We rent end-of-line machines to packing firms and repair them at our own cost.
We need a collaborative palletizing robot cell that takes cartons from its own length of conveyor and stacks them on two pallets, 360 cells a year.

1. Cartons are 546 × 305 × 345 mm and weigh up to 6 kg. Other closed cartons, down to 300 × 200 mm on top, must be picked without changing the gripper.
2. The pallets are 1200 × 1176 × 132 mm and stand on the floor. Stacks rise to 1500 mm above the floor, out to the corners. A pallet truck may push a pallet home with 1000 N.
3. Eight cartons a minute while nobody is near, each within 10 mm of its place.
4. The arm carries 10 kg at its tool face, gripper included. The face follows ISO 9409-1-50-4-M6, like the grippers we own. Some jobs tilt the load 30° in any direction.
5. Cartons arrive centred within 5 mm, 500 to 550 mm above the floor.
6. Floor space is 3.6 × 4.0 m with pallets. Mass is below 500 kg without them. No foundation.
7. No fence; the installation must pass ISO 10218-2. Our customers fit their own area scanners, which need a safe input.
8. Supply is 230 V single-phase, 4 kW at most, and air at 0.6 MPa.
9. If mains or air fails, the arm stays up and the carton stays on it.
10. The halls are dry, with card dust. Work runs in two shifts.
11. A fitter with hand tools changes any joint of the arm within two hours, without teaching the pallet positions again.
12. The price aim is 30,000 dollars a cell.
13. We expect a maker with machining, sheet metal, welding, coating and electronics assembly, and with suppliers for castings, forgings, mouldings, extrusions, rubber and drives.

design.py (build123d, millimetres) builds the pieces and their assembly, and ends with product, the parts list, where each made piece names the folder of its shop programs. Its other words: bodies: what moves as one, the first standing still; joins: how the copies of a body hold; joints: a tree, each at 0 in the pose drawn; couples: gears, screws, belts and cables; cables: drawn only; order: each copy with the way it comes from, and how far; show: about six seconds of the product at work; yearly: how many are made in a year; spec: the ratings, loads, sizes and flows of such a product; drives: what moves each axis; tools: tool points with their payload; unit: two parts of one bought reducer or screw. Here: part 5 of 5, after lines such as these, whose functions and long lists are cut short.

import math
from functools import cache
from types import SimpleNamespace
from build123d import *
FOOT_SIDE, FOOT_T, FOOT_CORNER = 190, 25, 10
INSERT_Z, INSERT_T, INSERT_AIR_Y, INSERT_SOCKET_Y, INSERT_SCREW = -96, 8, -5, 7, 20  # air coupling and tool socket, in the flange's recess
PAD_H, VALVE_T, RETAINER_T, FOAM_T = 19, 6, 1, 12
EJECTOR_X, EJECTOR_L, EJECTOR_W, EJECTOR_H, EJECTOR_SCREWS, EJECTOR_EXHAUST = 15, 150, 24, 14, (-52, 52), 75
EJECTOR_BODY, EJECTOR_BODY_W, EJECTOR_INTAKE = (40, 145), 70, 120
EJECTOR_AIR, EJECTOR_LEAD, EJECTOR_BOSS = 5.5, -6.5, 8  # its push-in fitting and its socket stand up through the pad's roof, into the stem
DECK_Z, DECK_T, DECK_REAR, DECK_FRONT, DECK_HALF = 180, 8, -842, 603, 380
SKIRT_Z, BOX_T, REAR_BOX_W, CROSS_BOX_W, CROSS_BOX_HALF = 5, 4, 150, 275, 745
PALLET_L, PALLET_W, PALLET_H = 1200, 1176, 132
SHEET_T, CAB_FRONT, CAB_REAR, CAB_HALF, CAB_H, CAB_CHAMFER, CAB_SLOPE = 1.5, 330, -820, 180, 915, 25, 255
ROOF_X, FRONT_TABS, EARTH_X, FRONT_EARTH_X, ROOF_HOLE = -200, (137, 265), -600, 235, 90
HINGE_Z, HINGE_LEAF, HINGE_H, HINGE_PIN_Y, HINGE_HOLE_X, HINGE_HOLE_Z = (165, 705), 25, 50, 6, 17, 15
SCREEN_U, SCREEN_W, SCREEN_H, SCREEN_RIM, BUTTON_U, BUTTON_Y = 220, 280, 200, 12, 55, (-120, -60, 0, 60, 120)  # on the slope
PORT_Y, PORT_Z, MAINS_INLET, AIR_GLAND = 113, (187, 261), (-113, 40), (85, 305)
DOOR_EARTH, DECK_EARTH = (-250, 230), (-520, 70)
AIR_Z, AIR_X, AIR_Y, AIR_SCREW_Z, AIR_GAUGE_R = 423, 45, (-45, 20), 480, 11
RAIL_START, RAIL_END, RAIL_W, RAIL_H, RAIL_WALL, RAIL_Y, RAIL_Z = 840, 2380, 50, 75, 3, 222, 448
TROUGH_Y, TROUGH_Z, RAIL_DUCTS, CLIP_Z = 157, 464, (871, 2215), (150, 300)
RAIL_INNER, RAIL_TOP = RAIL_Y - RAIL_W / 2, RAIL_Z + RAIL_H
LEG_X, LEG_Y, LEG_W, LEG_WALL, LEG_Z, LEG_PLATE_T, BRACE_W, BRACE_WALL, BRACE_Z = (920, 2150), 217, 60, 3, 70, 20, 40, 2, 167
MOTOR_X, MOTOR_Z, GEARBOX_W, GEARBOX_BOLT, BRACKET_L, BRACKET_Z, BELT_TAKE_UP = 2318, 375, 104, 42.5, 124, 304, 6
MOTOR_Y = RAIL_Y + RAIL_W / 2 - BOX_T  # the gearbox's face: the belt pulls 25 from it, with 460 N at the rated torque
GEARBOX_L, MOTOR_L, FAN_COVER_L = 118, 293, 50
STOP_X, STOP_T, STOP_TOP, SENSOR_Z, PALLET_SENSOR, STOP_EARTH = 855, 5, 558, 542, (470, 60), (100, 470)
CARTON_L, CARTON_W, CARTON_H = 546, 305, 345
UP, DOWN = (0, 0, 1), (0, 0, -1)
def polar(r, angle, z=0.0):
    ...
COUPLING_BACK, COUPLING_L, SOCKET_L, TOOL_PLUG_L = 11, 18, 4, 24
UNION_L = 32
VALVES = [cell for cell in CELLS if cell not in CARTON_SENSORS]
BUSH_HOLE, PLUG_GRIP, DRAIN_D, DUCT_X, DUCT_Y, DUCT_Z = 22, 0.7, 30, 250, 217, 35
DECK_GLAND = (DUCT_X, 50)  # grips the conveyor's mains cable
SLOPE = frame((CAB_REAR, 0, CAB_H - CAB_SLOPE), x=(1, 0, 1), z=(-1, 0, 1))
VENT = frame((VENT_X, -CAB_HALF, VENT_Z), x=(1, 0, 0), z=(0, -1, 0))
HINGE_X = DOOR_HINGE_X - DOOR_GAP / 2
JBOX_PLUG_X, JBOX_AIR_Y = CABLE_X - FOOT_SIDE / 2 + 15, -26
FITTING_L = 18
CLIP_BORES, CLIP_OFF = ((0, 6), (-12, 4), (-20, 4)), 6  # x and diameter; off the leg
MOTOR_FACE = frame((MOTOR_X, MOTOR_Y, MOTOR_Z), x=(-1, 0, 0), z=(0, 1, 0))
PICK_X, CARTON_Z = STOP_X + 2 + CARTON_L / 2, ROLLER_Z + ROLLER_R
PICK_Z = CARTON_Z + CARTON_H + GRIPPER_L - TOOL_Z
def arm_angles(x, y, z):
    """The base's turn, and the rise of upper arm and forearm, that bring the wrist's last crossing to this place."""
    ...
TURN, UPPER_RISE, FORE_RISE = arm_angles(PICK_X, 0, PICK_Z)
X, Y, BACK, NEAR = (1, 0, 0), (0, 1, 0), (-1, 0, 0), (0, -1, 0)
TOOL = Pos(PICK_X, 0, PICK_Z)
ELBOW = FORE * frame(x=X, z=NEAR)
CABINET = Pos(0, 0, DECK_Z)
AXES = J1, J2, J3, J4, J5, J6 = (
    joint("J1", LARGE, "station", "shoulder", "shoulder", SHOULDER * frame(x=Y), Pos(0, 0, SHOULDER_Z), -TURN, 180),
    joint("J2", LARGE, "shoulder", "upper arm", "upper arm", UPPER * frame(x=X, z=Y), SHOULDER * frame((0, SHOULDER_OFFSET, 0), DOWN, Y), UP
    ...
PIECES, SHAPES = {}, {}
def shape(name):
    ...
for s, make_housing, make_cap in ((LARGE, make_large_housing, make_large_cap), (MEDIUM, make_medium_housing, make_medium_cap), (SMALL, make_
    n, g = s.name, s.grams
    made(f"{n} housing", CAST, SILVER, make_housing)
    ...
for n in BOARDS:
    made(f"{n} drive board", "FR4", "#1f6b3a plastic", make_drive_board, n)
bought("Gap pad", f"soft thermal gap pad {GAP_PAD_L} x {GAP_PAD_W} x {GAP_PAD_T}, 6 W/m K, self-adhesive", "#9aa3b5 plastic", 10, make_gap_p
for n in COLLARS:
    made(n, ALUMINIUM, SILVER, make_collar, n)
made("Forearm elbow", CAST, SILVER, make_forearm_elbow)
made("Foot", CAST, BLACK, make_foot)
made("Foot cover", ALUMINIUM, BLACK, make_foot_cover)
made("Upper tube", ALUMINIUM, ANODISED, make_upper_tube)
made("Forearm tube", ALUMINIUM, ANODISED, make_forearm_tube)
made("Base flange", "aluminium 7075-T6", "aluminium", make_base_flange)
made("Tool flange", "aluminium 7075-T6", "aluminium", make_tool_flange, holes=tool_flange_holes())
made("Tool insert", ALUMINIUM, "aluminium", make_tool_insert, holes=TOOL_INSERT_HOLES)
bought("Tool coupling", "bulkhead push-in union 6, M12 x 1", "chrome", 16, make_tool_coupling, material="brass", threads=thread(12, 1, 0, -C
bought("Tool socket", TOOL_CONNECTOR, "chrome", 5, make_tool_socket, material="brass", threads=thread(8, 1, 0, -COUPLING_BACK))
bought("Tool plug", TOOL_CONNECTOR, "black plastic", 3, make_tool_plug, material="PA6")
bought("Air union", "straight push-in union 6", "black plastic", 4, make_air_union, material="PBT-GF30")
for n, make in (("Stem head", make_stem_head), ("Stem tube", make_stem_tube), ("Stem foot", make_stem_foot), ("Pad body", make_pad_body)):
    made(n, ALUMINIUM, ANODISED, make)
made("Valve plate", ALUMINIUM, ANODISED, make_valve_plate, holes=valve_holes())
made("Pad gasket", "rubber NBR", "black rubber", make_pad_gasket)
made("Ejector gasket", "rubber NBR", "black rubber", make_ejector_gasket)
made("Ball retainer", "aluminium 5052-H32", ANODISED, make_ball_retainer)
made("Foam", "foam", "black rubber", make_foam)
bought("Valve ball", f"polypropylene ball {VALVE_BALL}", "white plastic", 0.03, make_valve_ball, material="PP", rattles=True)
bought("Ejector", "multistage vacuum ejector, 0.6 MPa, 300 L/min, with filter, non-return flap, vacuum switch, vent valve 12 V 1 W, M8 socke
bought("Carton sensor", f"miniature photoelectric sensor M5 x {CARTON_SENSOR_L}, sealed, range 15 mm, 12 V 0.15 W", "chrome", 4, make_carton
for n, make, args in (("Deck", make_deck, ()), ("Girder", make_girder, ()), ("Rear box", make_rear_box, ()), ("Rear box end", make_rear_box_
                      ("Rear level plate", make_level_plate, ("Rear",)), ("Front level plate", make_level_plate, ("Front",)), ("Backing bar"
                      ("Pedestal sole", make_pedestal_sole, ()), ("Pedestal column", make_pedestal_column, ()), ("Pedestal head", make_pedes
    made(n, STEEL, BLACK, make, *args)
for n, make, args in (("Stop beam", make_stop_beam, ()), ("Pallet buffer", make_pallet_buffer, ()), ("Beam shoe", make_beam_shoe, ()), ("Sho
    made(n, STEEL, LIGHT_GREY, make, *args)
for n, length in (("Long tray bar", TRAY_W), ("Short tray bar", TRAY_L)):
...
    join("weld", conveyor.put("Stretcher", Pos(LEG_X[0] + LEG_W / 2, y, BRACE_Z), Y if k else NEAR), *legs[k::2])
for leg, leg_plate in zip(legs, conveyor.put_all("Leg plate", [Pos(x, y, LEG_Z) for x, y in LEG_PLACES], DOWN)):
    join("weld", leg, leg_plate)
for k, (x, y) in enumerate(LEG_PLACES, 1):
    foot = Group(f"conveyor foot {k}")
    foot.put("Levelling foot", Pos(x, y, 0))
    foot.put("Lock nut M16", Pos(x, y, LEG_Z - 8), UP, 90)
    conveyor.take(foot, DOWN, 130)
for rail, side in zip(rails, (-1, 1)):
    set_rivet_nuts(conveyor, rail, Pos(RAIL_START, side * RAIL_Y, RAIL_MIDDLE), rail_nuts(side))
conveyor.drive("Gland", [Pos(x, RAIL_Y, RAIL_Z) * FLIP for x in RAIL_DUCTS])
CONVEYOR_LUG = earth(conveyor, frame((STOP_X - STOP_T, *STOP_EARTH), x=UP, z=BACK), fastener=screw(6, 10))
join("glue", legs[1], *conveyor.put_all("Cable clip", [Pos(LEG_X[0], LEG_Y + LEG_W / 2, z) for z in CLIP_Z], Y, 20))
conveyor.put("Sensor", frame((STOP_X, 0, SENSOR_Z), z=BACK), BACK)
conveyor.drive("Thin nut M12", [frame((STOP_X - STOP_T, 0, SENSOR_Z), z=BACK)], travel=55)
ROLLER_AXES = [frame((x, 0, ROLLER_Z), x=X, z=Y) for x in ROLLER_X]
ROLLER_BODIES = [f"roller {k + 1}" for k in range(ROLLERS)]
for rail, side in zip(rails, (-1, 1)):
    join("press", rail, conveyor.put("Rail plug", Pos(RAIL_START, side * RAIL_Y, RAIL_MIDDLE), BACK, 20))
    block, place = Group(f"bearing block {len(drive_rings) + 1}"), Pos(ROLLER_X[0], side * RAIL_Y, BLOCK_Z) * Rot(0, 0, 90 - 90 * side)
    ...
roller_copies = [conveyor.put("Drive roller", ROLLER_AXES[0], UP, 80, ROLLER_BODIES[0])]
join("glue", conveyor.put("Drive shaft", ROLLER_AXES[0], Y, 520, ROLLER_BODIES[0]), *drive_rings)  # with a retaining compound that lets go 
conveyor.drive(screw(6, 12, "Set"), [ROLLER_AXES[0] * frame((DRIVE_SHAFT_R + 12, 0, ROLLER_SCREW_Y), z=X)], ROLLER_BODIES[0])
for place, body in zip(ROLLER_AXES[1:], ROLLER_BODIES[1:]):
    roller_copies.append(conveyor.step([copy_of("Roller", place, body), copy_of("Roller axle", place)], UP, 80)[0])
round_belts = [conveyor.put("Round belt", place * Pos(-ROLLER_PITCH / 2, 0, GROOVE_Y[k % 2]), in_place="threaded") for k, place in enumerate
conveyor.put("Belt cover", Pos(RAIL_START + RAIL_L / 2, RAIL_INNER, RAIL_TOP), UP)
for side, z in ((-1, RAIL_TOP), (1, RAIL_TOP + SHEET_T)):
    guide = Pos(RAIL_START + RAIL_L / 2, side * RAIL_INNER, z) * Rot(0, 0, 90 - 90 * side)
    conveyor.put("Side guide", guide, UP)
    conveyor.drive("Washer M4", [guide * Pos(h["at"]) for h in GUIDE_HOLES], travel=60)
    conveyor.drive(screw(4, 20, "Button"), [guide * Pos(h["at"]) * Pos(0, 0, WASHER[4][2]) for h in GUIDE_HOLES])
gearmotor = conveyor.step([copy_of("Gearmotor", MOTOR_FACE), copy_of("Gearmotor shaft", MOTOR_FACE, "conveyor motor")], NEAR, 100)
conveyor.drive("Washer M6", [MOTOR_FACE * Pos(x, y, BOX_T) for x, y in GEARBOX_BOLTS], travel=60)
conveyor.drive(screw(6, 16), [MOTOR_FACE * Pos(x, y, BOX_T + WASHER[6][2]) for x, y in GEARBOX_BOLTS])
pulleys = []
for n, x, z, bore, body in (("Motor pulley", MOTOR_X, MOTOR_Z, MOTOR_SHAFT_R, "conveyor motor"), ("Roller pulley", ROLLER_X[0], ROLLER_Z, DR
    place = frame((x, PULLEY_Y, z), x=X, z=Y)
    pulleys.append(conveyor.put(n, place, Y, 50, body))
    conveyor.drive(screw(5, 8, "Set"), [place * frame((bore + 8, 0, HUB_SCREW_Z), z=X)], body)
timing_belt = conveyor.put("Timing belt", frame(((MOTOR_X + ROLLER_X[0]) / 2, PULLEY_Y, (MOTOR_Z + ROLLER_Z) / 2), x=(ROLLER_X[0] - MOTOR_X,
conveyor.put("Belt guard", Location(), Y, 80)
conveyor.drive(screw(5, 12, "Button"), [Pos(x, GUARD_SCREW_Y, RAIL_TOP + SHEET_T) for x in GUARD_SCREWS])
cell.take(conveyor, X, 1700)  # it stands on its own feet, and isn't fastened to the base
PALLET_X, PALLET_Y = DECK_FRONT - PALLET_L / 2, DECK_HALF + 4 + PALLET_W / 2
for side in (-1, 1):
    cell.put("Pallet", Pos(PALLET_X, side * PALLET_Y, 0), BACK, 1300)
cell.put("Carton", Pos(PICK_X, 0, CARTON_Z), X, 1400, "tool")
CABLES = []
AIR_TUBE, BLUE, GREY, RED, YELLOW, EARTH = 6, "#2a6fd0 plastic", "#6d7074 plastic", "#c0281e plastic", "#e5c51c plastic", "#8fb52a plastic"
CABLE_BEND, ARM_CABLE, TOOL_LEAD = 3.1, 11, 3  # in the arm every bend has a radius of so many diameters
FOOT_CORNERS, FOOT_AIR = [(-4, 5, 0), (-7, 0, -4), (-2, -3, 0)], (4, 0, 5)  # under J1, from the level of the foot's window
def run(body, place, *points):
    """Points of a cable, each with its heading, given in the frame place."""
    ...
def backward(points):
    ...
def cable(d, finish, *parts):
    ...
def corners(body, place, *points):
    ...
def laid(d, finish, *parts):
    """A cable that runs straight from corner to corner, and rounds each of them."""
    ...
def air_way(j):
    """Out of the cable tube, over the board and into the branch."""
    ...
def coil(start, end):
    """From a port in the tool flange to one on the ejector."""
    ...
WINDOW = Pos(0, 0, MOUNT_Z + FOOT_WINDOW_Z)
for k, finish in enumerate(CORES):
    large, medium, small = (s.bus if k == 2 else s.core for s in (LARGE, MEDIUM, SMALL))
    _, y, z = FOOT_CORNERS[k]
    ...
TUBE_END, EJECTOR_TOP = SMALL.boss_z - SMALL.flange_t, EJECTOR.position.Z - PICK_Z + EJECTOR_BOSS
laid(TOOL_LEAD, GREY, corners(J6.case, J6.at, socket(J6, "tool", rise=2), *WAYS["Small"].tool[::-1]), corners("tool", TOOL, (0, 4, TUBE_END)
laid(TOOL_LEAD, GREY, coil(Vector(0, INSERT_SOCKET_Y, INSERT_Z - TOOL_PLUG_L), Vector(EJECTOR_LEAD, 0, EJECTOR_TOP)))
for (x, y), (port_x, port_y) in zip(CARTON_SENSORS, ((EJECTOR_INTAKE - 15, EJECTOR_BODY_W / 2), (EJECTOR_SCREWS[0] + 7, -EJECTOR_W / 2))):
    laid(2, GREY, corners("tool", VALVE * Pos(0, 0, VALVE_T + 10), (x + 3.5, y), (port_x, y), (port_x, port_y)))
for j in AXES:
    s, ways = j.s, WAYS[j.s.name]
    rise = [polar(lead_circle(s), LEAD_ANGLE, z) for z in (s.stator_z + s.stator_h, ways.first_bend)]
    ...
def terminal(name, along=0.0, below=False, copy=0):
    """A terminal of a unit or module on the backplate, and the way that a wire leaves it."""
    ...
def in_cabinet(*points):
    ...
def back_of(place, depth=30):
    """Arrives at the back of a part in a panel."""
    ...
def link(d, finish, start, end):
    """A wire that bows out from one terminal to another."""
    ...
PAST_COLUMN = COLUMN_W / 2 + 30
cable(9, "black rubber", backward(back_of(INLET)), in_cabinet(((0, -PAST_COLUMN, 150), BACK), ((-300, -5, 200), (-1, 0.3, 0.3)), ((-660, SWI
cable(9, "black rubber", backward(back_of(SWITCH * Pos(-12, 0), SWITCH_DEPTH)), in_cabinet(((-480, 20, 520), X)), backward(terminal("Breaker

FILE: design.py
for d, finish, start, end in (
    (7, GREY, terminal("Breaker"), terminal("Terminal block", -35)), (7, GREY, terminal("Terminal block", -20, True), terminal("Servo supply", -100)), (6, GREY, terminal("Terminal block", -5), terminal("Logic supply")),
    (6, GREY, terminal("Terminal block", 10), terminal("Safety relay", 18)), (6, GREY, terminal("Safety relay", 18, True), terminal("Motor relay", -4)),
    (9, RED, terminal("Servo supply", 100), terminal("Arm breaker", below=True)), (9, RED, terminal("Arm breaker"), terminal("Contactor", -10)),
    (9, RED, terminal("Contactor", -10, True), terminal("Contactor", -10, copy=1)), (9, RED, terminal("Contactor", -10, True, 1), terminal("Brake chopper", -10)),
    (4, RED, terminal("Servo supply", 115), terminal("Brake fuse", below=True)), (4, RED, terminal("Brake fuse"), terminal("Safety relay", -18)),
    (5, BLUE, terminal("Logic supply", -15, True), terminal("Controller", -80)), (5, BLUE, terminal("Logic supply", 15, True), terminal("Safety relay", 10, True)),
    (4, RED, terminal("Contactor", -2, copy=1), terminal("Precharge relay", -4)), (4, RED, terminal("Precharge relay", -4, True), terminal("Precharge resistor", -15)),
    (4, RED, terminal("Precharge resistor", 15), terminal("Contactor", -2, True, 1)), (5, BLUE, terminal("Logic supply", 0, True), terminal("Safety controller", -60)),
    (4, YELLOW, terminal("Safety controller", -50), terminal("Safety relay", -13)), (4, BLUE, terminal("Safety relay", -8), terminal("Contactor", 14)), (4, BLUE, terminal("Safety relay"), terminal("Safety controller", -40)),
    (4, BLUE, terminal("Safety controller", -20), terminal("Precharge relay", 4)),
    (4, GREY, terminal("Safety controller", -10), terminal("Controller", -20)), (4, GREY, terminal("Servo supply", 60), terminal("Safety controller")), (4, GREY, terminal("Brake chopper", 22), terminal("Safety controller", 10)),
    (4, BLUE, terminal("Controller", 80), terminal("Vacuum valve", -28)), (4, GREY, terminal("Controller", 70), terminal("Brake chopper")),
    (4, BLUE, terminal("Controller", 88), terminal("Motor relay", 4)), (4, BLUE, terminal("Controller", -70), terminal("Safety relay", 8)),
):
    link(d, finish, start, end)
cable(4, BLUE, terminal("Safety controller", -30), in_cabinet(((-485, -15, 565), (1, 0, 0.5))), backward(terminal("Contactor", 14, copy=1)))
cable(4, EARTH, terminal("Terminal block", 40, True), in_cabinet(((EARTH_X - 40, -40, 400), DOWN), ((EARTH_X, -50, 90), DOWN)), run("station", CABINET_LUG, ((0, 0, 0), NEAR)))
cable(4, EARTH, terminal("Terminal block", 30, True), in_cabinet(((EARTH_X - 30, 10, 400), DOWN), ((EARTH_X - 20, DECK_EARTH[1], 70), DOWN)), run("station", DECK_LUG, ((0, 0, 0), NEAR)))
cable(4, EARTH, terminal("Terminal block", 20, True), in_cabinet(((-560, 0, 330), (1, 0.3, -1)), ((-300, 110, 130), X)), run("door", DOOR_LUG, ((0, 45, 12), (0, -1, -0.4)), ((0, 0, 0), NEAR)))
cable(4, EARTH, terminal("Terminal block", 10, True), in_cabinet(((-400, 0, 250), (1, 0, -0.5)), ((0, -PAST_COLUMN, 100), X), ((FRONT_EARTH_X - 20, -70, 30), (1, -0.3, -0.4))), run("station", FRONT_LUG, ((0, 0, 0), NEAR)))
cable(5, YELLOW, terminal("Safety relay", 3, True), in_cabinet(((-620, 0, 560), BACK)), back_of(BUTTONS[0]))
cable(5, YELLOW, terminal("Safety controller", 25), in_cabinet(((-600, 110, 620), BACK)), back_of(BUTTONS[-1]))
for k, (place, depth) in enumerate([*((p, 30) for p in BUTTONS[1:-1] + LAMPS), (CABINET * SLOPE * Pos(SCREEN_U, 0), 35), (CABINET * VENT, 45)]):
    cable(4, GREY, terminal("Controller", -60 + 9 * k), in_cabinet(((-480, 25 + 6 * k, 590), UP)), back_of(place, depth))
for k, place in enumerate(SOCKETS):
    finish, start = (YELLOW, terminal("Safety controller", 30 + 8 * k)) if k % 2 else (GREY, terminal("Controller", 5 + 8 * k))
    cable(4, finish, start, in_cabinet(((-200, 40 + 8 * k, 380), X), ((0, PAST_COLUMN + 6 * k, 330), X), ((140, PAST_COLUMN + 6 * k, 290), X)), back_of(place))
ARM_PLUG = JBOX * Pos(JBOX_PLUG_X, 0, SHEET_T)
cable(ARM_CABLE, "black rubber", terminal("Brake chopper", 12), in_cabinet(((-400, 70, 330), (1, 0, 0.4)), ((0, PAST_COLUMN, 600), (1, 0, 0.6))), back_of(ARM_PLUG))
cable(4, RED, terminal("Safety relay", -18, True), in_cabinet(((-300, 50, 500), X), ((0, PAST_COLUMN - 10, 620), (1, 0, 0.6))), back_of(ARM_PLUG * Pos(0, 7)))


def under_deck(k, start, gland=None):
    """Down through the deck, and on through the cross box's rear wall."""
    x, y, _ = (0, 0, 0) if gland else polar(6, 90 * k)
    at = gland or (DUCT_X + x, y)
    return [*start, *in_cabinet(((-250, 90 + 7 * k, 220), X), ((0, PAST_COLUMN + 7 * k, 150), X), ((*at, 30), DOWN), ((*at, -30), DOWN)), *run("station", Pos(0, x, y), ((DECK_FRONT - 20, DUCT_Y, DUCT_Z), X), ((DECK_FRONT + 15, DUCT_Y, DUCT_Z), X))]


def on_floor(*points):
    return run("station", Location(), *points)


for k, side in enumerate((-1, 1)):
    cable(4, GREY, under_deck(k, terminal("Controller", 40 + 8 * k)), on_floor(((DECK_FRONT + 150, side * 350, 40), (0, side, 0)), ((DECK_FRONT + 48, side * PALLET_SENSOR[0], PALLET_SENSOR[1]), BACK)))
OUTLET_X, BEHIND_LEG = DECK_FRONT + CROSS_BOX_W, LEG_Y + LEG_W / 2 + CLIP_OFF


def up_the_leg(k):
    return on_floor(*(((LEG_X[0] + CLIP_BORES[k][0], BEHIND_LEG, z), UP) for z in (CLIP_Z[0] - 20, CLIP_Z[1] + 20)))


cable(4, GREY, under_deck(2, terminal("Controller", 58)), on_floor(((OUTLET_X - 10, DUCT_Y - 5, DUCT_Z), X), ((LEG_X[0] - 18, BEHIND_LEG - 6, 56), (0, 1, 0.6))), up_the_leg(1),
      on_floor(((RAIL_START + 5, RAIL_Y, RAIL_Z - 40), (-1, -1, 0.6)), ((RAIL_START - 25, RAIL_INNER - 50, RAIL_Z + 5), (-0.3, -1, 0.5)), ((STOP_X - 70, 30, SENSOR_Z - 10), NEAR), ((STOP_X - 48, 0, SENSOR_Z), X)))
cable(4, EARTH, under_deck(3, terminal("Terminal block", 0, True)), on_floor(((OUTLET_X - 10, DUCT_Y, DUCT_Z + 6), X), ((LEG_X[0] - 26, BEHIND_LEG - 6, 66), (0, 1, 0.8))), up_the_leg(2),
      on_floor(((RAIL_START, RAIL_Y - 5, RAIL_Z - 50), (-1, -1, 0.6)), ((RAIL_START - 20, RAIL_INNER - 30, RAIL_Z + 5), (0.2, -1, 0.6))), run("station", CONVEYOR_LUG, ((0, 0, 0), NEAR)))
IN_RAIL = [((RAIL_DUCTS[0], RAIL_Y, RAIL_Z - 28), UP), ((RAIL_DUCTS[0], RAIL_Y, RAIL_Z + 8), UP), ((RAIL_DUCTS[0] + 30, RAIL_Y, RAIL_Z + 35), X),
           ((RAIL_DUCTS[1] - 30, RAIL_Y, RAIL_Z + 35), X), ((RAIL_DUCTS[1], RAIL_Y, RAIL_Z + 8), DOWN), ((RAIL_DUCTS[1], RAIL_Y, RAIL_Z - 28), DOWN)]
cable(6, "black rubber", under_deck(4, terminal("Motor relay", below=True), DECK_GLAND), on_floor(((OUTLET_X - 10, DUCT_Y + 2, DUCT_Z), X), ((LEG_X[0] - 5, BEHIND_LEG, 62), (0.3, 0.3, 1))), up_the_leg(0),
      on_floor(((LEG_X[0] - 38, BEHIND_LEG + 2, 370), (-0.7, -0.3, 1)), *IN_RAIL, ((RAIL_DUCTS[1] + 10, RAIL_INNER - 30, MOTOR_Z + 10), NEAR), ((MOTOR_X - GEARBOX_W / 2, MOTOR_Y - MOTOR_L + FAN_COVER_L / 2, MOTOR_Z + 20), X)))
AIR_OUT_Y, AIR_OUT_Z = AIR_GLAND
cable(AIR_TUBE, BLUE, run("station", AIR, ((0, AIR_Y[1] + 28 + FITTING_L - 8, 0), Y), ((10, AIR_OUT_Y + 8, -60), DOWN)),
      in_cabinet(((CAB_FRONT + 25, AIR_OUT_Y, AIR_OUT_Z), BACK), ((CAB_FRONT - 40, AIR_OUT_Y, AIR_OUT_Z), BACK), ((0, PAST_COLUMN + 10, 430), BACK), ((-450, 70, 420), BACK)), backward(terminal("Vacuum valve")))
BULKHEAD = JBOX * Pos(JBOX_PLUG_X, JBOX_AIR_Y, SHEET_T)
cable(AIR_TUBE, BLUE, terminal("Vacuum valve", 28), in_cabinet(((-450, 95, 480), X), ((0, PAST_COLUMN + 12, 650), (1, 0, 0.6))), run("station", BULKHEAD, ((0, 0, -FITTING_L - 15), UP), ((0, 0, -4), UP)))
PAST_PLUG = [(FOOT_SIDE / 2 + JBOX_PLUG_X, JBOX_AIR_Y, FOOT_AIR[2] - 2), (FOOT_SIDE / 2 + 17, *FOOT_AIR[1:])]
laid(AIR_TUBE, BLUE, corners("station", BULKHEAD, (0, 0, 4)), corners("station", WINDOW, *PAST_PLUG, FOOT_AIR), air_way(J1), air_way(J2), air_way(J3)[::-1], corners("forearm", ELBOW, ELBOW_AIR), corners("forearm", UNION, (0, 0, 12)))
laid(AIR_TUBE, BLUE, corners("forearm", UNION, (0, 0, UNION_L - 12), (0, 0, 3 * UNION_L)), *(air_way(j)[::-1] for j in (J4, J5, J6)), corners("tool", TOOL, (0, -3, TUBE_END), (0, INSERT_AIR_Y, INSERT_Z + COUPLING_BACK)))
laid(AIR_TUBE, BLUE, coil(Vector(0, INSERT_AIR_Y, INSERT_Z - COUPLING_L), Vector(EJECTOR_AIR, 0, EJECTOR_TOP)))

def copies(name):
    return [place * shape(name) for place in PLACES[name]]


if __name__ == "__main__":
    assembly = Compound(children=[
        *copies("Deck"),  # Deck
        *copies("Rear box"),  # Rear box
        *copies("Girder"),  # Girder
        *copies("Backing bar"),  # Backing bar
        *copies("Cross box"),  # Cross box
        *copies("Rear level plate"),  # Rear level plate
        *copies("Front level plate"),  # Front level plate
        *copies("Rear box end"),  # Rear box end
        *copies("Cross box end"),  # Cross box end
        *copies("Earth lock washer"),  # Earth lock washer
        *copies("Earth lug"),  # Earth lug
        *copies("Cap screw M6x10"),  # Cap screw M6x10
        *copies("Levelling foot"),  # Levelling foot
        *copies("Lock nut M16"),  # Lock nut M16
        *copies("Sensor"),  # Sensor
        *copies("Thin nut M12"),  # Thin nut M12
        *copies("Hole plug"),  # Hole plug
        *copies("Cable bush"),  # Cable bush
        *copies("Gland"),  # Gland
        *copies("Pedestal sole"),  # Pedestal sole
        *copies("Pedestal column"),  # Pedestal column
        *copies("Pedestal head"),  # Pedestal head
        *copies("Mounting plate"),  # Mounting plate
        *copies("Dowel 8x20"),  # Dowel 8x20
        *copies("Cap screw M12x40"),  # Cap screw M12x40
        *copies("Cap screw M12x25"),  # Cap screw M12x25
        *copies("Short tray bar"),  # Short tray bar
        *copies("Long tray bar"),  # Long tray bar
        *copies("Button screw M6x35"),  # Button screw M6x35
        *copies("Vent side"),  # Vent side
        *copies("Backplate spacer"),  # Backplate spacer
        *copies("Back shell"),  # Back shell
        *copies("Door side"),  # Door side
        *copies("Door jamb"),  # Door jamb
        *copies("Clinch nut M5"),  # Clinch nut M5
        *copies("Earth stud"),  # Earth stud
        *copies("Earth nut"),  # Earth nut
        *copies("Clinch nut M4"),  # Clinch nut M4
        *copies("Filter fan"),  # Filter fan
        *copies("Filter fan mat"),  # Filter fan mat
        *copies("Button screw M4x6"),  # Button screw M4x6
        *copies("Outlet filter"),  # Outlet filter
        *copies("Outlet filter mat"),  # Outlet filter mat
        *copies("Touch screen"),  # Touch screen
        *copies("Stop button"),  # Stop button
        *copies("Push button"),  # Push button
        *copies("Enabling switch"),  # Enabling switch
        *copies("Lamp base"),  # Lamp base
        *copies("Lamp dome"),  # Lamp dome
        *copies("Main switch"),  # Main switch
        *copies("Panel nut M22"),  # Panel nut M22
        *copies("Main switch block"),  # Main switch block
        *copies("Backplate"),  # Backplate
        *copies("Servo supply"),  # Servo supply
        *copies("Controller"),  # Controller
        *copies("Brake chopper"),  # Brake chopper
        *copies("Vacuum valve"),  # Vacuum valve
        *copies("Safety controller"),  # Safety controller
        *copies("Precharge resistor"),  # Precharge resistor
        *copies("DIN rail"),  # DIN rail
        *copies("Precharge relay"),  # Precharge relay
        *copies("Breaker"),  # Breaker
        *copies("Arm breaker"),  # Arm breaker
        *copies("Brake fuse"),  # Brake fuse
        *copies("Contactor"),  # Contactor
        *copies("Safety relay"),  # Safety relay
        *copies("Logic supply"),  # Logic supply
        *copies("Terminal block"),  # Terminal block
        *copies("Motor relay"),  # Motor relay
        *copies("Button screw M6x10"),  # Button screw M6x10
        *copies("Door"),  # Door
        *copies("Door seal"),  # Door seal
        *copies("Weld stud"),  # Weld stud
        *copies("Lock barrel"),  # Lock barrel
        *copies("Lock insert"),  # Lock insert
        *copies("Fixed hinge leaf"),  # Fixed hinge leaf
        *copies("Door hinge leaf"),  # Door hinge leaf
        *copies("Button screw M4x8"),  # Button screw M4x8
        *copies("Lock cam"),  # Lock cam
        *copies("Button screw M5x6"),  # Button screw M5x6
        *copies("Button screw M6x8"),  # Button screw M6x8
        *copies("Front shell"),  # Front shell
        *copies("Signal socket"),  # Signal socket
        *copies("Signal plug"),  # Signal plug
        *copies("Mains inlet"),  # Mains inlet
        *copies("Panel nut M16"),  # Panel nut M16
        *copies("Air unit body"),  # Air unit body
        *copies("Air unit bracket"),  # Air unit bracket
        *copies("Air unit knob"),  # Air unit knob
        *copies("Air unit bowl"),  # Air unit bowl
        *copies("Air unit plug"),  # Air unit plug
        *copies("Air unit coupling"),  # Air unit coupling
        *copies("Air unit outlet"),  # Air unit outlet
        *copies("Air unit gauge"),  # Air unit gauge
        *copies("Middle panel"),  # Middle panel
        *copies("Front top"),  # Front top
        *copies("Button screw M5x10"),  # Button screw M5x10
        *copies("Roof seal"),  # Roof seal
        *copies("Large housing"),  # Large housing
        *copies("Large stator"),  # Large stator
        *copies("Large shaft bearing outer"),  # Large shaft bearing outer
        *copies("Large shaft bearing inner"),  # Large shaft bearing inner
        *copies("Large shaft seal"),  # Large shaft seal
        *copies("Large motor shaft"),  # Large motor shaft
        *copies("Large rotor"),  # Large rotor
        *copies("Large wave generator"),  # Large wave generator
        *copies("Large tube seal"),  # Large tube seal
        *copies("Large wave washer"),  # Large wave washer
        *copies("Large carrier"),  # Large carrier
        *copies("Large lead sleeve"),  # Large lead sleeve
        *copies("Cap screw M4x16"),  # Cap screw M4x16
        *copies("Large circular spline"),  # Large circular spline
        *copies("Large flexspline"),  # Large flexspline
        *copies("Large output bearing outer"),  # Large output bearing outer
        *copies("Large output bearing inner"),  # Large output bearing inner
        *copies("Cap screw M6x65"),  # Cap screw M6x65
        *copies("Large output seal"),  # Large output seal
        *copies("Base flange"),  # Base flange
        *copies("Dowel 6x14"),  # Dowel 6x14
        *copies("Cap screw M6x25"),  # Cap screw M6x25
        *copies("Cap screw M8x25"),  # Cap screw M8x25
        *copies("Spring pin 6x22"),  # Spring pin 6x22
        *copies("Large cable tube"),  # Large cable tube
        *copies("Large brake"),  # Large brake
        *copies("Large brake disc"),  # Large brake disc
        *copies("Cap screw M3x30"),  # Cap screw M3x30
        *copies("Large motor encoder ring"),  # Large motor encoder ring
        *copies("Pillar M3x30"),  # Pillar M3x30
        *copies("Large read head"),  # Large read head
        *copies("Large tube bearing outer"),  # Large tube bearing outer
        *copies("Large tube bearing inner"),  # Large tube bearing inner
        *copies("Large output encoder ring"),  # Large output encoder ring
        *copies("Large grommet"),  # Large grommet
        *copies("Pillar M3x10"),  # Pillar M3x10
        *copies("Large drive board"),  # Large drive board
        *copies("Cap screw M3x6"),  # Cap screw M3x6
        *copies("Foot"),  # Foot
        *copies("Cap screw M8x30"),  # Cap screw M8x30
        *copies("Cap screw M12x45"),  # Cap screw M12x45
        *copies("Foot cover"),  # Foot cover
        *copies("Countersunk screw M3x10"),  # Countersunk screw M3x10
        *copies("Countersunk screw M3x25"),  # Countersunk screw M3x25
        *copies("Connector box"),  # Connector box
        *copies("Arm connector"),  # Arm connector
        *copies("Air bulkhead"),  # Air bulkhead
        *copies("Cap screw M5x10"),  # Cap screw M5x10
        *copies("Connector lid"),  # Connector lid
        *copies("Large output flange"),  # Large output flange
        *copies("Dowel 5x10"),  # Dowel 5x10
        *copies("Countersunk screw M5x16"),  # Countersunk screw M5x16
        *copies("Shoulder collar"),  # Shoulder collar
        *copies("Elbow collar"),  # Elbow collar
        *copies("Upper tube"),  # Upper tube
        *copies("Medium housing"),  # Medium housing
        *copies("Medium stator"),  # Medium stator
        *copies("Medium shaft bearing outer"),  # Medium shaft bearing outer
        *copies("Medium shaft bearing inner"),  # Medium shaft bearing inner
        *copies("Medium shaft seal"),  # Medium shaft seal
        *copies("Medium motor shaft"),  # Medium motor shaft
        *copies("Medium rotor"),  # Medium rotor
        *copies("Medium wave generator"),  # Medium wave generator
        *copies("Medium tube seal"),  # Medium tube seal
        *copies("Medium wave washer"),  # Medium wave washer
        *copies("Medium carrier"),  # Medium carrier
        *copies("Medium lead sleeve"),  # Medium lead sleeve
        *copies("Medium circular spline"),  # Medium circular spline
        *copies("Medium flexspline"),  # Medium flexspline
        *copies("Medium output bearing outer"),  # Medium output bearing outer
        *copies("Medium output bearing inner"),  # Medium output bearing inner
        *copies("Cap screw M5x55"),  # Cap screw M5x55
        *copies("Medium output seal"),  # Medium output seal
        *copies("Medium output flange"),  # Medium output flange
        *copies("Cap screw M5x20"),  # Cap screw M5x20
        *copies("Cap screw M6x20"),  # Cap screw M6x20
        *copies("Spring pin 5x18"),  # Spring pin 5x18
        *copies("Medium cable tube"),  # Medium cable tube
        *copies("Medium brake"),  # Medium brake
        *copies("Medium brake disc"),  # Medium brake disc
        *copies("Cap screw M3x25"),  # Cap screw M3x25
        *copies("Medium motor encoder ring"),  # Medium motor encoder ring
        *copies("Pillar M3x25"),  # Pillar M3x25
        *copies("Medium read head"),  # Medium read head
        *copies("Medium tube bearing outer"),  # Medium tube bearing outer
        *copies("Medium tube bearing inner"),  # Medium tube bearing inner
        *copies("Medium output encoder ring"),  # Medium output encoder ring
        *copies("Medium grommet"),  # Medium grommet
        *copies("Countersunk screw M4x12"),  # Countersunk screw M4x12
        *copies("Forearm elbow"),  # Forearm elbow
        *copies("Forearm collar"),  # Forearm collar
        *copies("Wrist collar"),  # Wrist collar
        *copies("Dowel 3x8"),  # Dowel 3x8
        *copies("Forearm tube"),  # Forearm tube
        *copies("Air union"),  # Air union
        *copies("Small housing"),  # Small housing
        *copies("Small stator"),  # Small stator
        *copies("Small shaft bearing outer"),  # Small shaft bearing outer
        *copies("Small shaft bearing inner"),  # Small shaft bearing inner
        *copies("Small shaft seal"),  # Small shaft seal
        *copies("Small motor shaft"),  # Small motor shaft
        *copies("Small rotor"),  # Small rotor
        *copies("Small wave generator"),  # Small wave generator
        *copies("Small tube seal"),  # Small tube seal
        *copies("Small wave washer"),  # Small wave washer
        *copies("Small carrier"),  # Small carrier
        *copies("Small lead sleeve"),  # Small lead sleeve
        *copies("Cap screw M3x16"),  # Cap screw M3x16
        *copies("Small circular spline"),  # Small circular spline
        *copies("Small flexspline"),  # Small flexspline
        *copies("Small output bearing outer"),  # Small output bearing outer
        *copies("Small output bearing inner"),  # Small output bearing inner
        *copies("Cap screw M3x40"),  # Cap screw M3x40
        *copies("Small output seal"),  # Small output seal
        *copies("Small output flange"),  # Small output flange
        *copies("Spring pin 3x14"),  # Spring pin 3x14
        *copies("Small cable tube"),  # Small cable tube
        *copies("Small brake"),  # Small brake
        *copies("Small brake disc"),  # Small brake disc
        *copies("Cap screw M3x20"),  # Cap screw M3x20
        *copies("Small motor encoder ring"),  # Small motor encoder ring
        *copies("Pillar M3x18"),  # Pillar M3x18
        *copies("Small read head"),  # Small read head
        *copies("Small tube bearing outer"),  # Small tube bearing outer
        *copies("Small tube bearing inner"),  # Small tube bearing inner
        *copies("Small output encoder ring"),  # Small output encoder ring
        *copies("Small grommet"),  # Small grommet
        *copies("Pillar M3x8"),  # Pillar M3x8
        *copies("Small drive board"),  # Small drive board
        *copies("Tool flange"),  # Tool flange
        *copies("Gap pad"),  # Gap pad
        *copies("Large cap gasket"),  # Large cap gasket
        *copies("Large cap"),  # Large cap
        *copies("Cap screw M4x25"),  # Cap screw M4x25
        *copies("Medium cap gasket"),  # Medium cap gasket
        *copies("Medium cap"),  # Medium cap
        *copies("Small cap gasket"),  # Small cap gasket
        *copies("Small cap"),  # Small cap
        *copies("Large band"),  # Large band
        *copies("Medium band"),  # Medium band
        *copies("Small band"),  # Small band
        *copies("Tool insert"),  # Tool insert
        *copies("Tool coupling"),  # Tool coupling
        *copies("Tool socket"),  # Tool socket
        *copies("Tool plug"),  # Tool plug
        *copies("Set screw M4x20"),  # Set screw M4x20
        *copies("Stem tube"),  # Stem tube
        *copies("Stem head"),  # Stem head
        *copies("Stem foot"),  # Stem foot
        *copies("Pad body"),  # Pad body
        *copies("Ejector gasket"),  # Ejector gasket
        *copies("Ejector"),  # Ejector
        *copies("Button screw M4x12"),  # Button screw M4x12
        *copies("Pad gasket"),  # Pad gasket
        *copies("Valve plate"),  # Valve plate
        *copies("Carton sensor"),  # Carton sensor
        *copies("Countersunk screw M4x25"),  # Countersunk screw M4x25
        *copies("Valve ball"),  # Valve ball
        *copies("Ball retainer"),  # Ball retainer
        *copies("Foam"),  # Foam
        *copies("Cap screw M6x16"),  # Cap screw M6x16
        *copies("Stop beam"),  # Stop beam
        *copies("Pallet buffer"),  # Pallet buffer
        *copies("Rivet nut M8"),  # Rivet nut M8
        *copies("Rivet nut M6"),  # Rivet nut M6
        *copies("Button screw M8x20"),  # Button screw M8x20
        *copies("Beam shoe"),  # Beam shoe
        *copies("Shoe heel"),  # Shoe heel
        *copies("Button screw M6x20"),  # Button screw M6x20
        *copies("Near rail"),  # Near rail
        *copies("End stop"),  # End stop
        *copies("Drive rail"),  # Drive rail
        *copies("Leg"),  # Leg
        *copies("Motor bracket"),  # Motor bracket
        *copies("Belt trough"),  # Belt trough
        *copies("Cross brace"),  # Cross brace
        *copies("Stretcher"),  # Stretcher
        *copies("Leg plate"),  # Leg plate
        *copies("Rivet nut M4"),  # Rivet nut M4
        *copies("Rivet nut M5"),  # Rivet nut M5
        *copies("Cable clip"),  # Cable clip
        *copies("Rail plug"),  # Rail plug
        *copies("Bearing block"),  # Bearing block
        *copies("Roller bearing outer"),  # Roller bearing outer
        *copies("Roller bearing inner"),  # Roller bearing inner
        *copies("Button screw M6x16"),  # Button screw M6x16
        *copies("Drive roller"),  # Drive roller
        *copies("Drive shaft"),  # Drive shaft
        *copies("Set screw M6x12"),  # Set screw M6x12
        *copies("Roller"),  # Roller
        *copies("Roller axle"),  # Roller axle
        *copies("Round belt"),  # Round belt
        *copies("Belt cover"),  # Belt cover
        *copies("Side guide"),  # Side guide
        *copies("Washer M4"),  # Washer M4
        *copies("Button screw M4x20"),  # Button screw M4x20
        *copies("Gearmotor"),  # Gearmotor
        *copies("Gearmotor shaft"),  # Gearmotor shaft
        *copies("Washer M6"),  # Washer M6
        *copies("Motor pulley"),  # Motor pulley
        *copies("Set screw M5x8"),  # Set screw M5x8
        *copies("Roller pulley"),  # Roller pulley
        *copies("Timing belt"),  # Timing belt
        *copies("Belt guard"),  # Belt guard
        *copies("Button screw M5x12"),  # Button screw M5x12
        *copies("Pallet"),  # Pallet
        *copies("Carton"),  # Carton
    ])


def hinge(name, on, moves, place, **more):
    return {"name": name, "type": "hinge", "on": on, "moves": moves, "at": list(place.position), "axis": way(place), **more}


def move(x, y, z, seconds, **more):
    """Takes the carton's bottom to this place, level and square to the station."""
    turn, upper, fore = arm_angles(x, y, z + PICK_Z - CARTON_Z)
    angles = (turn - TURN, UPPER_RISE - upper, upper - fore - UPPER_RISE + FORE_RISE, FORE_RISE - fore, 0, TURN - turn)
    return {"move": {**{j.name: round(a, 1) for j, a in zip(AXES, angles)}, **more}, "seconds": seconds}


PLACE_X, PLACE_Y, CARRY_Z = PALLET_X - PALLET_L / 2 + CARTON_L / 2 + 20, PALLET_Y + 150, CARTON_Z + 300
product = {
    "name": "Collaborative palletizing cell, 10 kg",
    "yearly": 360,

    "pieces": PIECES,
    "bodies": BODIES,
    "joins": JOINS,
    "joints": [
        *(hinge(j.name, j.on, j.moves, j.at, range=j.range) for j in AXES),
        *(hinge(j.rotor, j.case, j.rotor, j.at) for j in AXES),
        hinge("conveyor", "station", "conveyor motor", MOTOR_FACE),
        *(hinge(body, "station", body, place) for body, place in zip(ROLLER_BODIES, ROLLER_AXES)),
        *(hinge(n, "door", n, place, range=[0, 90]) for n, place in LOCKS.items()),
        hinge("door", "station", "door", CABINET * Pos(HINGE_X, CAB_HALF + HINGE_PIN_Y, HINGE_Z[0]) * FLIP, range=[0, 180], after={n: 90 for n in LOCKS}),
    ],
    "couples": [
        *({"follows": j.rotor, "drive": j.name, "ratio": j.s.ratio * (1 if j.case == j.moves else -1), "between": [j.copy["wave generator"], j.copy["flexspline"]], "unit": True} for j in AXES),
        {"follows": ROLLER_BODIES[0], "drive": "conveyor", "between": pulleys[::-1], "belt": timing_belt},
        *({"follows": ROLLER_BODIES[k + 1], "drive": ROLLER_BODIES[k], "between": [roller_copies[k + 1], roller_copies[k]], "belt": belt} for k, belt in enumerate(round_belts)),
    ],
    # At full reach the rated 10 kg, of which the gripper takes 3.4, asks about 390 N m of J2 and 160 of J3; what lies between that and the peak speeds the arm up.
    # The ranges are the joints' own; the controller keeps the arm off the cabinet, the floor and itself.
    "drives": [
        *({"joint": j.name, "by": [j.copy["stator"], j.copy["rotor"]], "rated": j.s.rated, "peak": j.s.peak, "speed": j.s.speed, "brake": True} for j in AXES),
        {"joint": "conveyor", "by": gearmotor, "rated": 8, "peak": 12, "speed": 670},
    ],
    "tools": [{"on": J6.copy["flange"], "at": list(FLANGE.position), "payload_kg": 10}],
    # Rails: 230 V 20 A from the mains inlet through the main switch and the residual current breaker to the terminal block, which feeds both supplies and, through the safety relay, the conveyor's motor relay.
    # Rear cabinet, front shell, door, base and conveyor each have their own earth point.
    # 48 V, 62 A at most: servo supply, 40 A breaker, both contactors in series, brake chopper, arm connector, then from drive board to drive board, J1 to J6. It feeds only the bridges.
    # The first contactor closes without current. The precharge relay then fills the boards' 1720 uF through 22 ohm round the second (2.2 A, 2 J), which closes once the chopper reports 47 V, after 0.15 s; the relay opens again.
    # The controller plans each move within the supply: J1 to J3 at rated torque and full speed together take 64 A, so it slows them a little; a cycle's mean is under 20 A.
    # 48 V safe, 2 A: servo supply ahead of the contactors, brake fuse, two delayed contacts of the safety relay in series, then along the boards' bus plugs. It alone feeds the brakes (1 A), the gate drivers, the boards' processors and the tool.
    # Nothing bridges those contacts: a brake opens only while its motor holds the joint.
    # The arm's cores are loose, fine-stranded FEP: 6 mm2 to J2 and 4 to J3 under the 40 A breaker, 1.5 behind the 20 A fuse on J3's board. Beside them a bus cable carries earth, the safe rail and the CAN pair.
    # The CAN pair has 120 ohm at each end: the controller's own, and that on J6's board, whose solder jumper is shut. On J4's and J5's it stays open.
    # Each drive board feeds its stator (three phases; J1 and J2 take 21 A rated and 42 A peak, the wrists 5 and 10), its brake and its read head (5 V 130 mA, from a 2 A converter), and derates by the thermistors of winding and bridge.
    # J6's board gives the gripper 12 V through the tool socket, opens the ejector's vent valve, and reads its vacuum switch and, on a core of their own, the two carton sensors in the pad.
    # The valves shut on an empty pad too, so the vacuum alone proves nothing: the arm lifts only with vacuum and both sensors covered, stops if either is lost, and checks after each release that the sensors are clear.
    # 24 V 10 A: logic supply to controller, safety controller and safety relay. The controller serves screen, buttons, lamps, fan, valve, motor relay, the two lower signal sockets and the three sensors, and resets the safety relay.
    # Each board's controller and its monitor report place, speed and torque apart to the safety controller, which compares them. It keeps the arm out of the operator's desk, and stops it at 150 N of contact, worked out from the currents.
    # It lets the arm run by itself only with an area scanner on an upper signal socket: an empty socket counts as someone in reach. When someone enters, the arm slows, then stands under power. The other upper socket takes a stop button at the infeed.
    # The safety relay takes two channels each from the stop button and the safety controller, and watches the mirror contacts of both contactors and of the precharge relay.
    # Its instant outputs drop the conveyor and order a stop: the motors halt the arm (0.5 s at worst) and hold it until the brakes have closed. After 0.8 s it drops both contactors and the safe rail, whatever the firmware does; the bistable valve keeps the vacuum.
    # If the mains fails, the supply's signal closes the brakes at once, while its stored 36 J still hold the motors. Where torque is lost outright, the brakes bite in 20 ms, in which a standing tool sinks 1.5 mm.
    # To free someone, the enabling switch is held in its middle position: the motors carry the arm's weight, and it follows a hand at 250 mm/s at most. Letting go or pressing through stops it.
    # Air, 0.6 MPa: coupling, filter-regulator, valve, bulkhead, a 6 mm tube to the union in the elbow, a second to the coupling in the tool flange, and the gripper's own to the ejector.
    "cables": CABLES,
    "order": cell.steps,
    "show": [
        move(PICK_X, 0, CARRY_Z, 0.7),
        move(PLACE_X, -PLACE_Y, CARRY_Z, 1.4, conveyor=-720),
        move(PLACE_X, -PLACE_Y, PALLET_H + 2, 1),
        move(PLACE_X, -PLACE_Y, CARRY_Z, 0.8),
        move(PICK_X + 200, 0, CARRY_Z + 400, 1.3, J5=25, conveyor=-1440),
        move(PLACE_X, PLACE_Y, CARRY_Z, 1.3),
        move(PLACE_X, PLACE_Y, PALLET_H + 2, 1),
    ],
    "spec": {"grams": 400000, "volts": 230, "watts": 4000, "mates": [[J6.copy["flange"], "PCD 50"]],
             "flows": [{"of": "air", "in": list((VALVE * Pos(*VALVES[0], -RETAINER_T - 2)).position), "out": list((EJECTOR * Pos(EJECTOR_INTAKE, 0, -EJECTOR_H / 2)).position)}]},
}
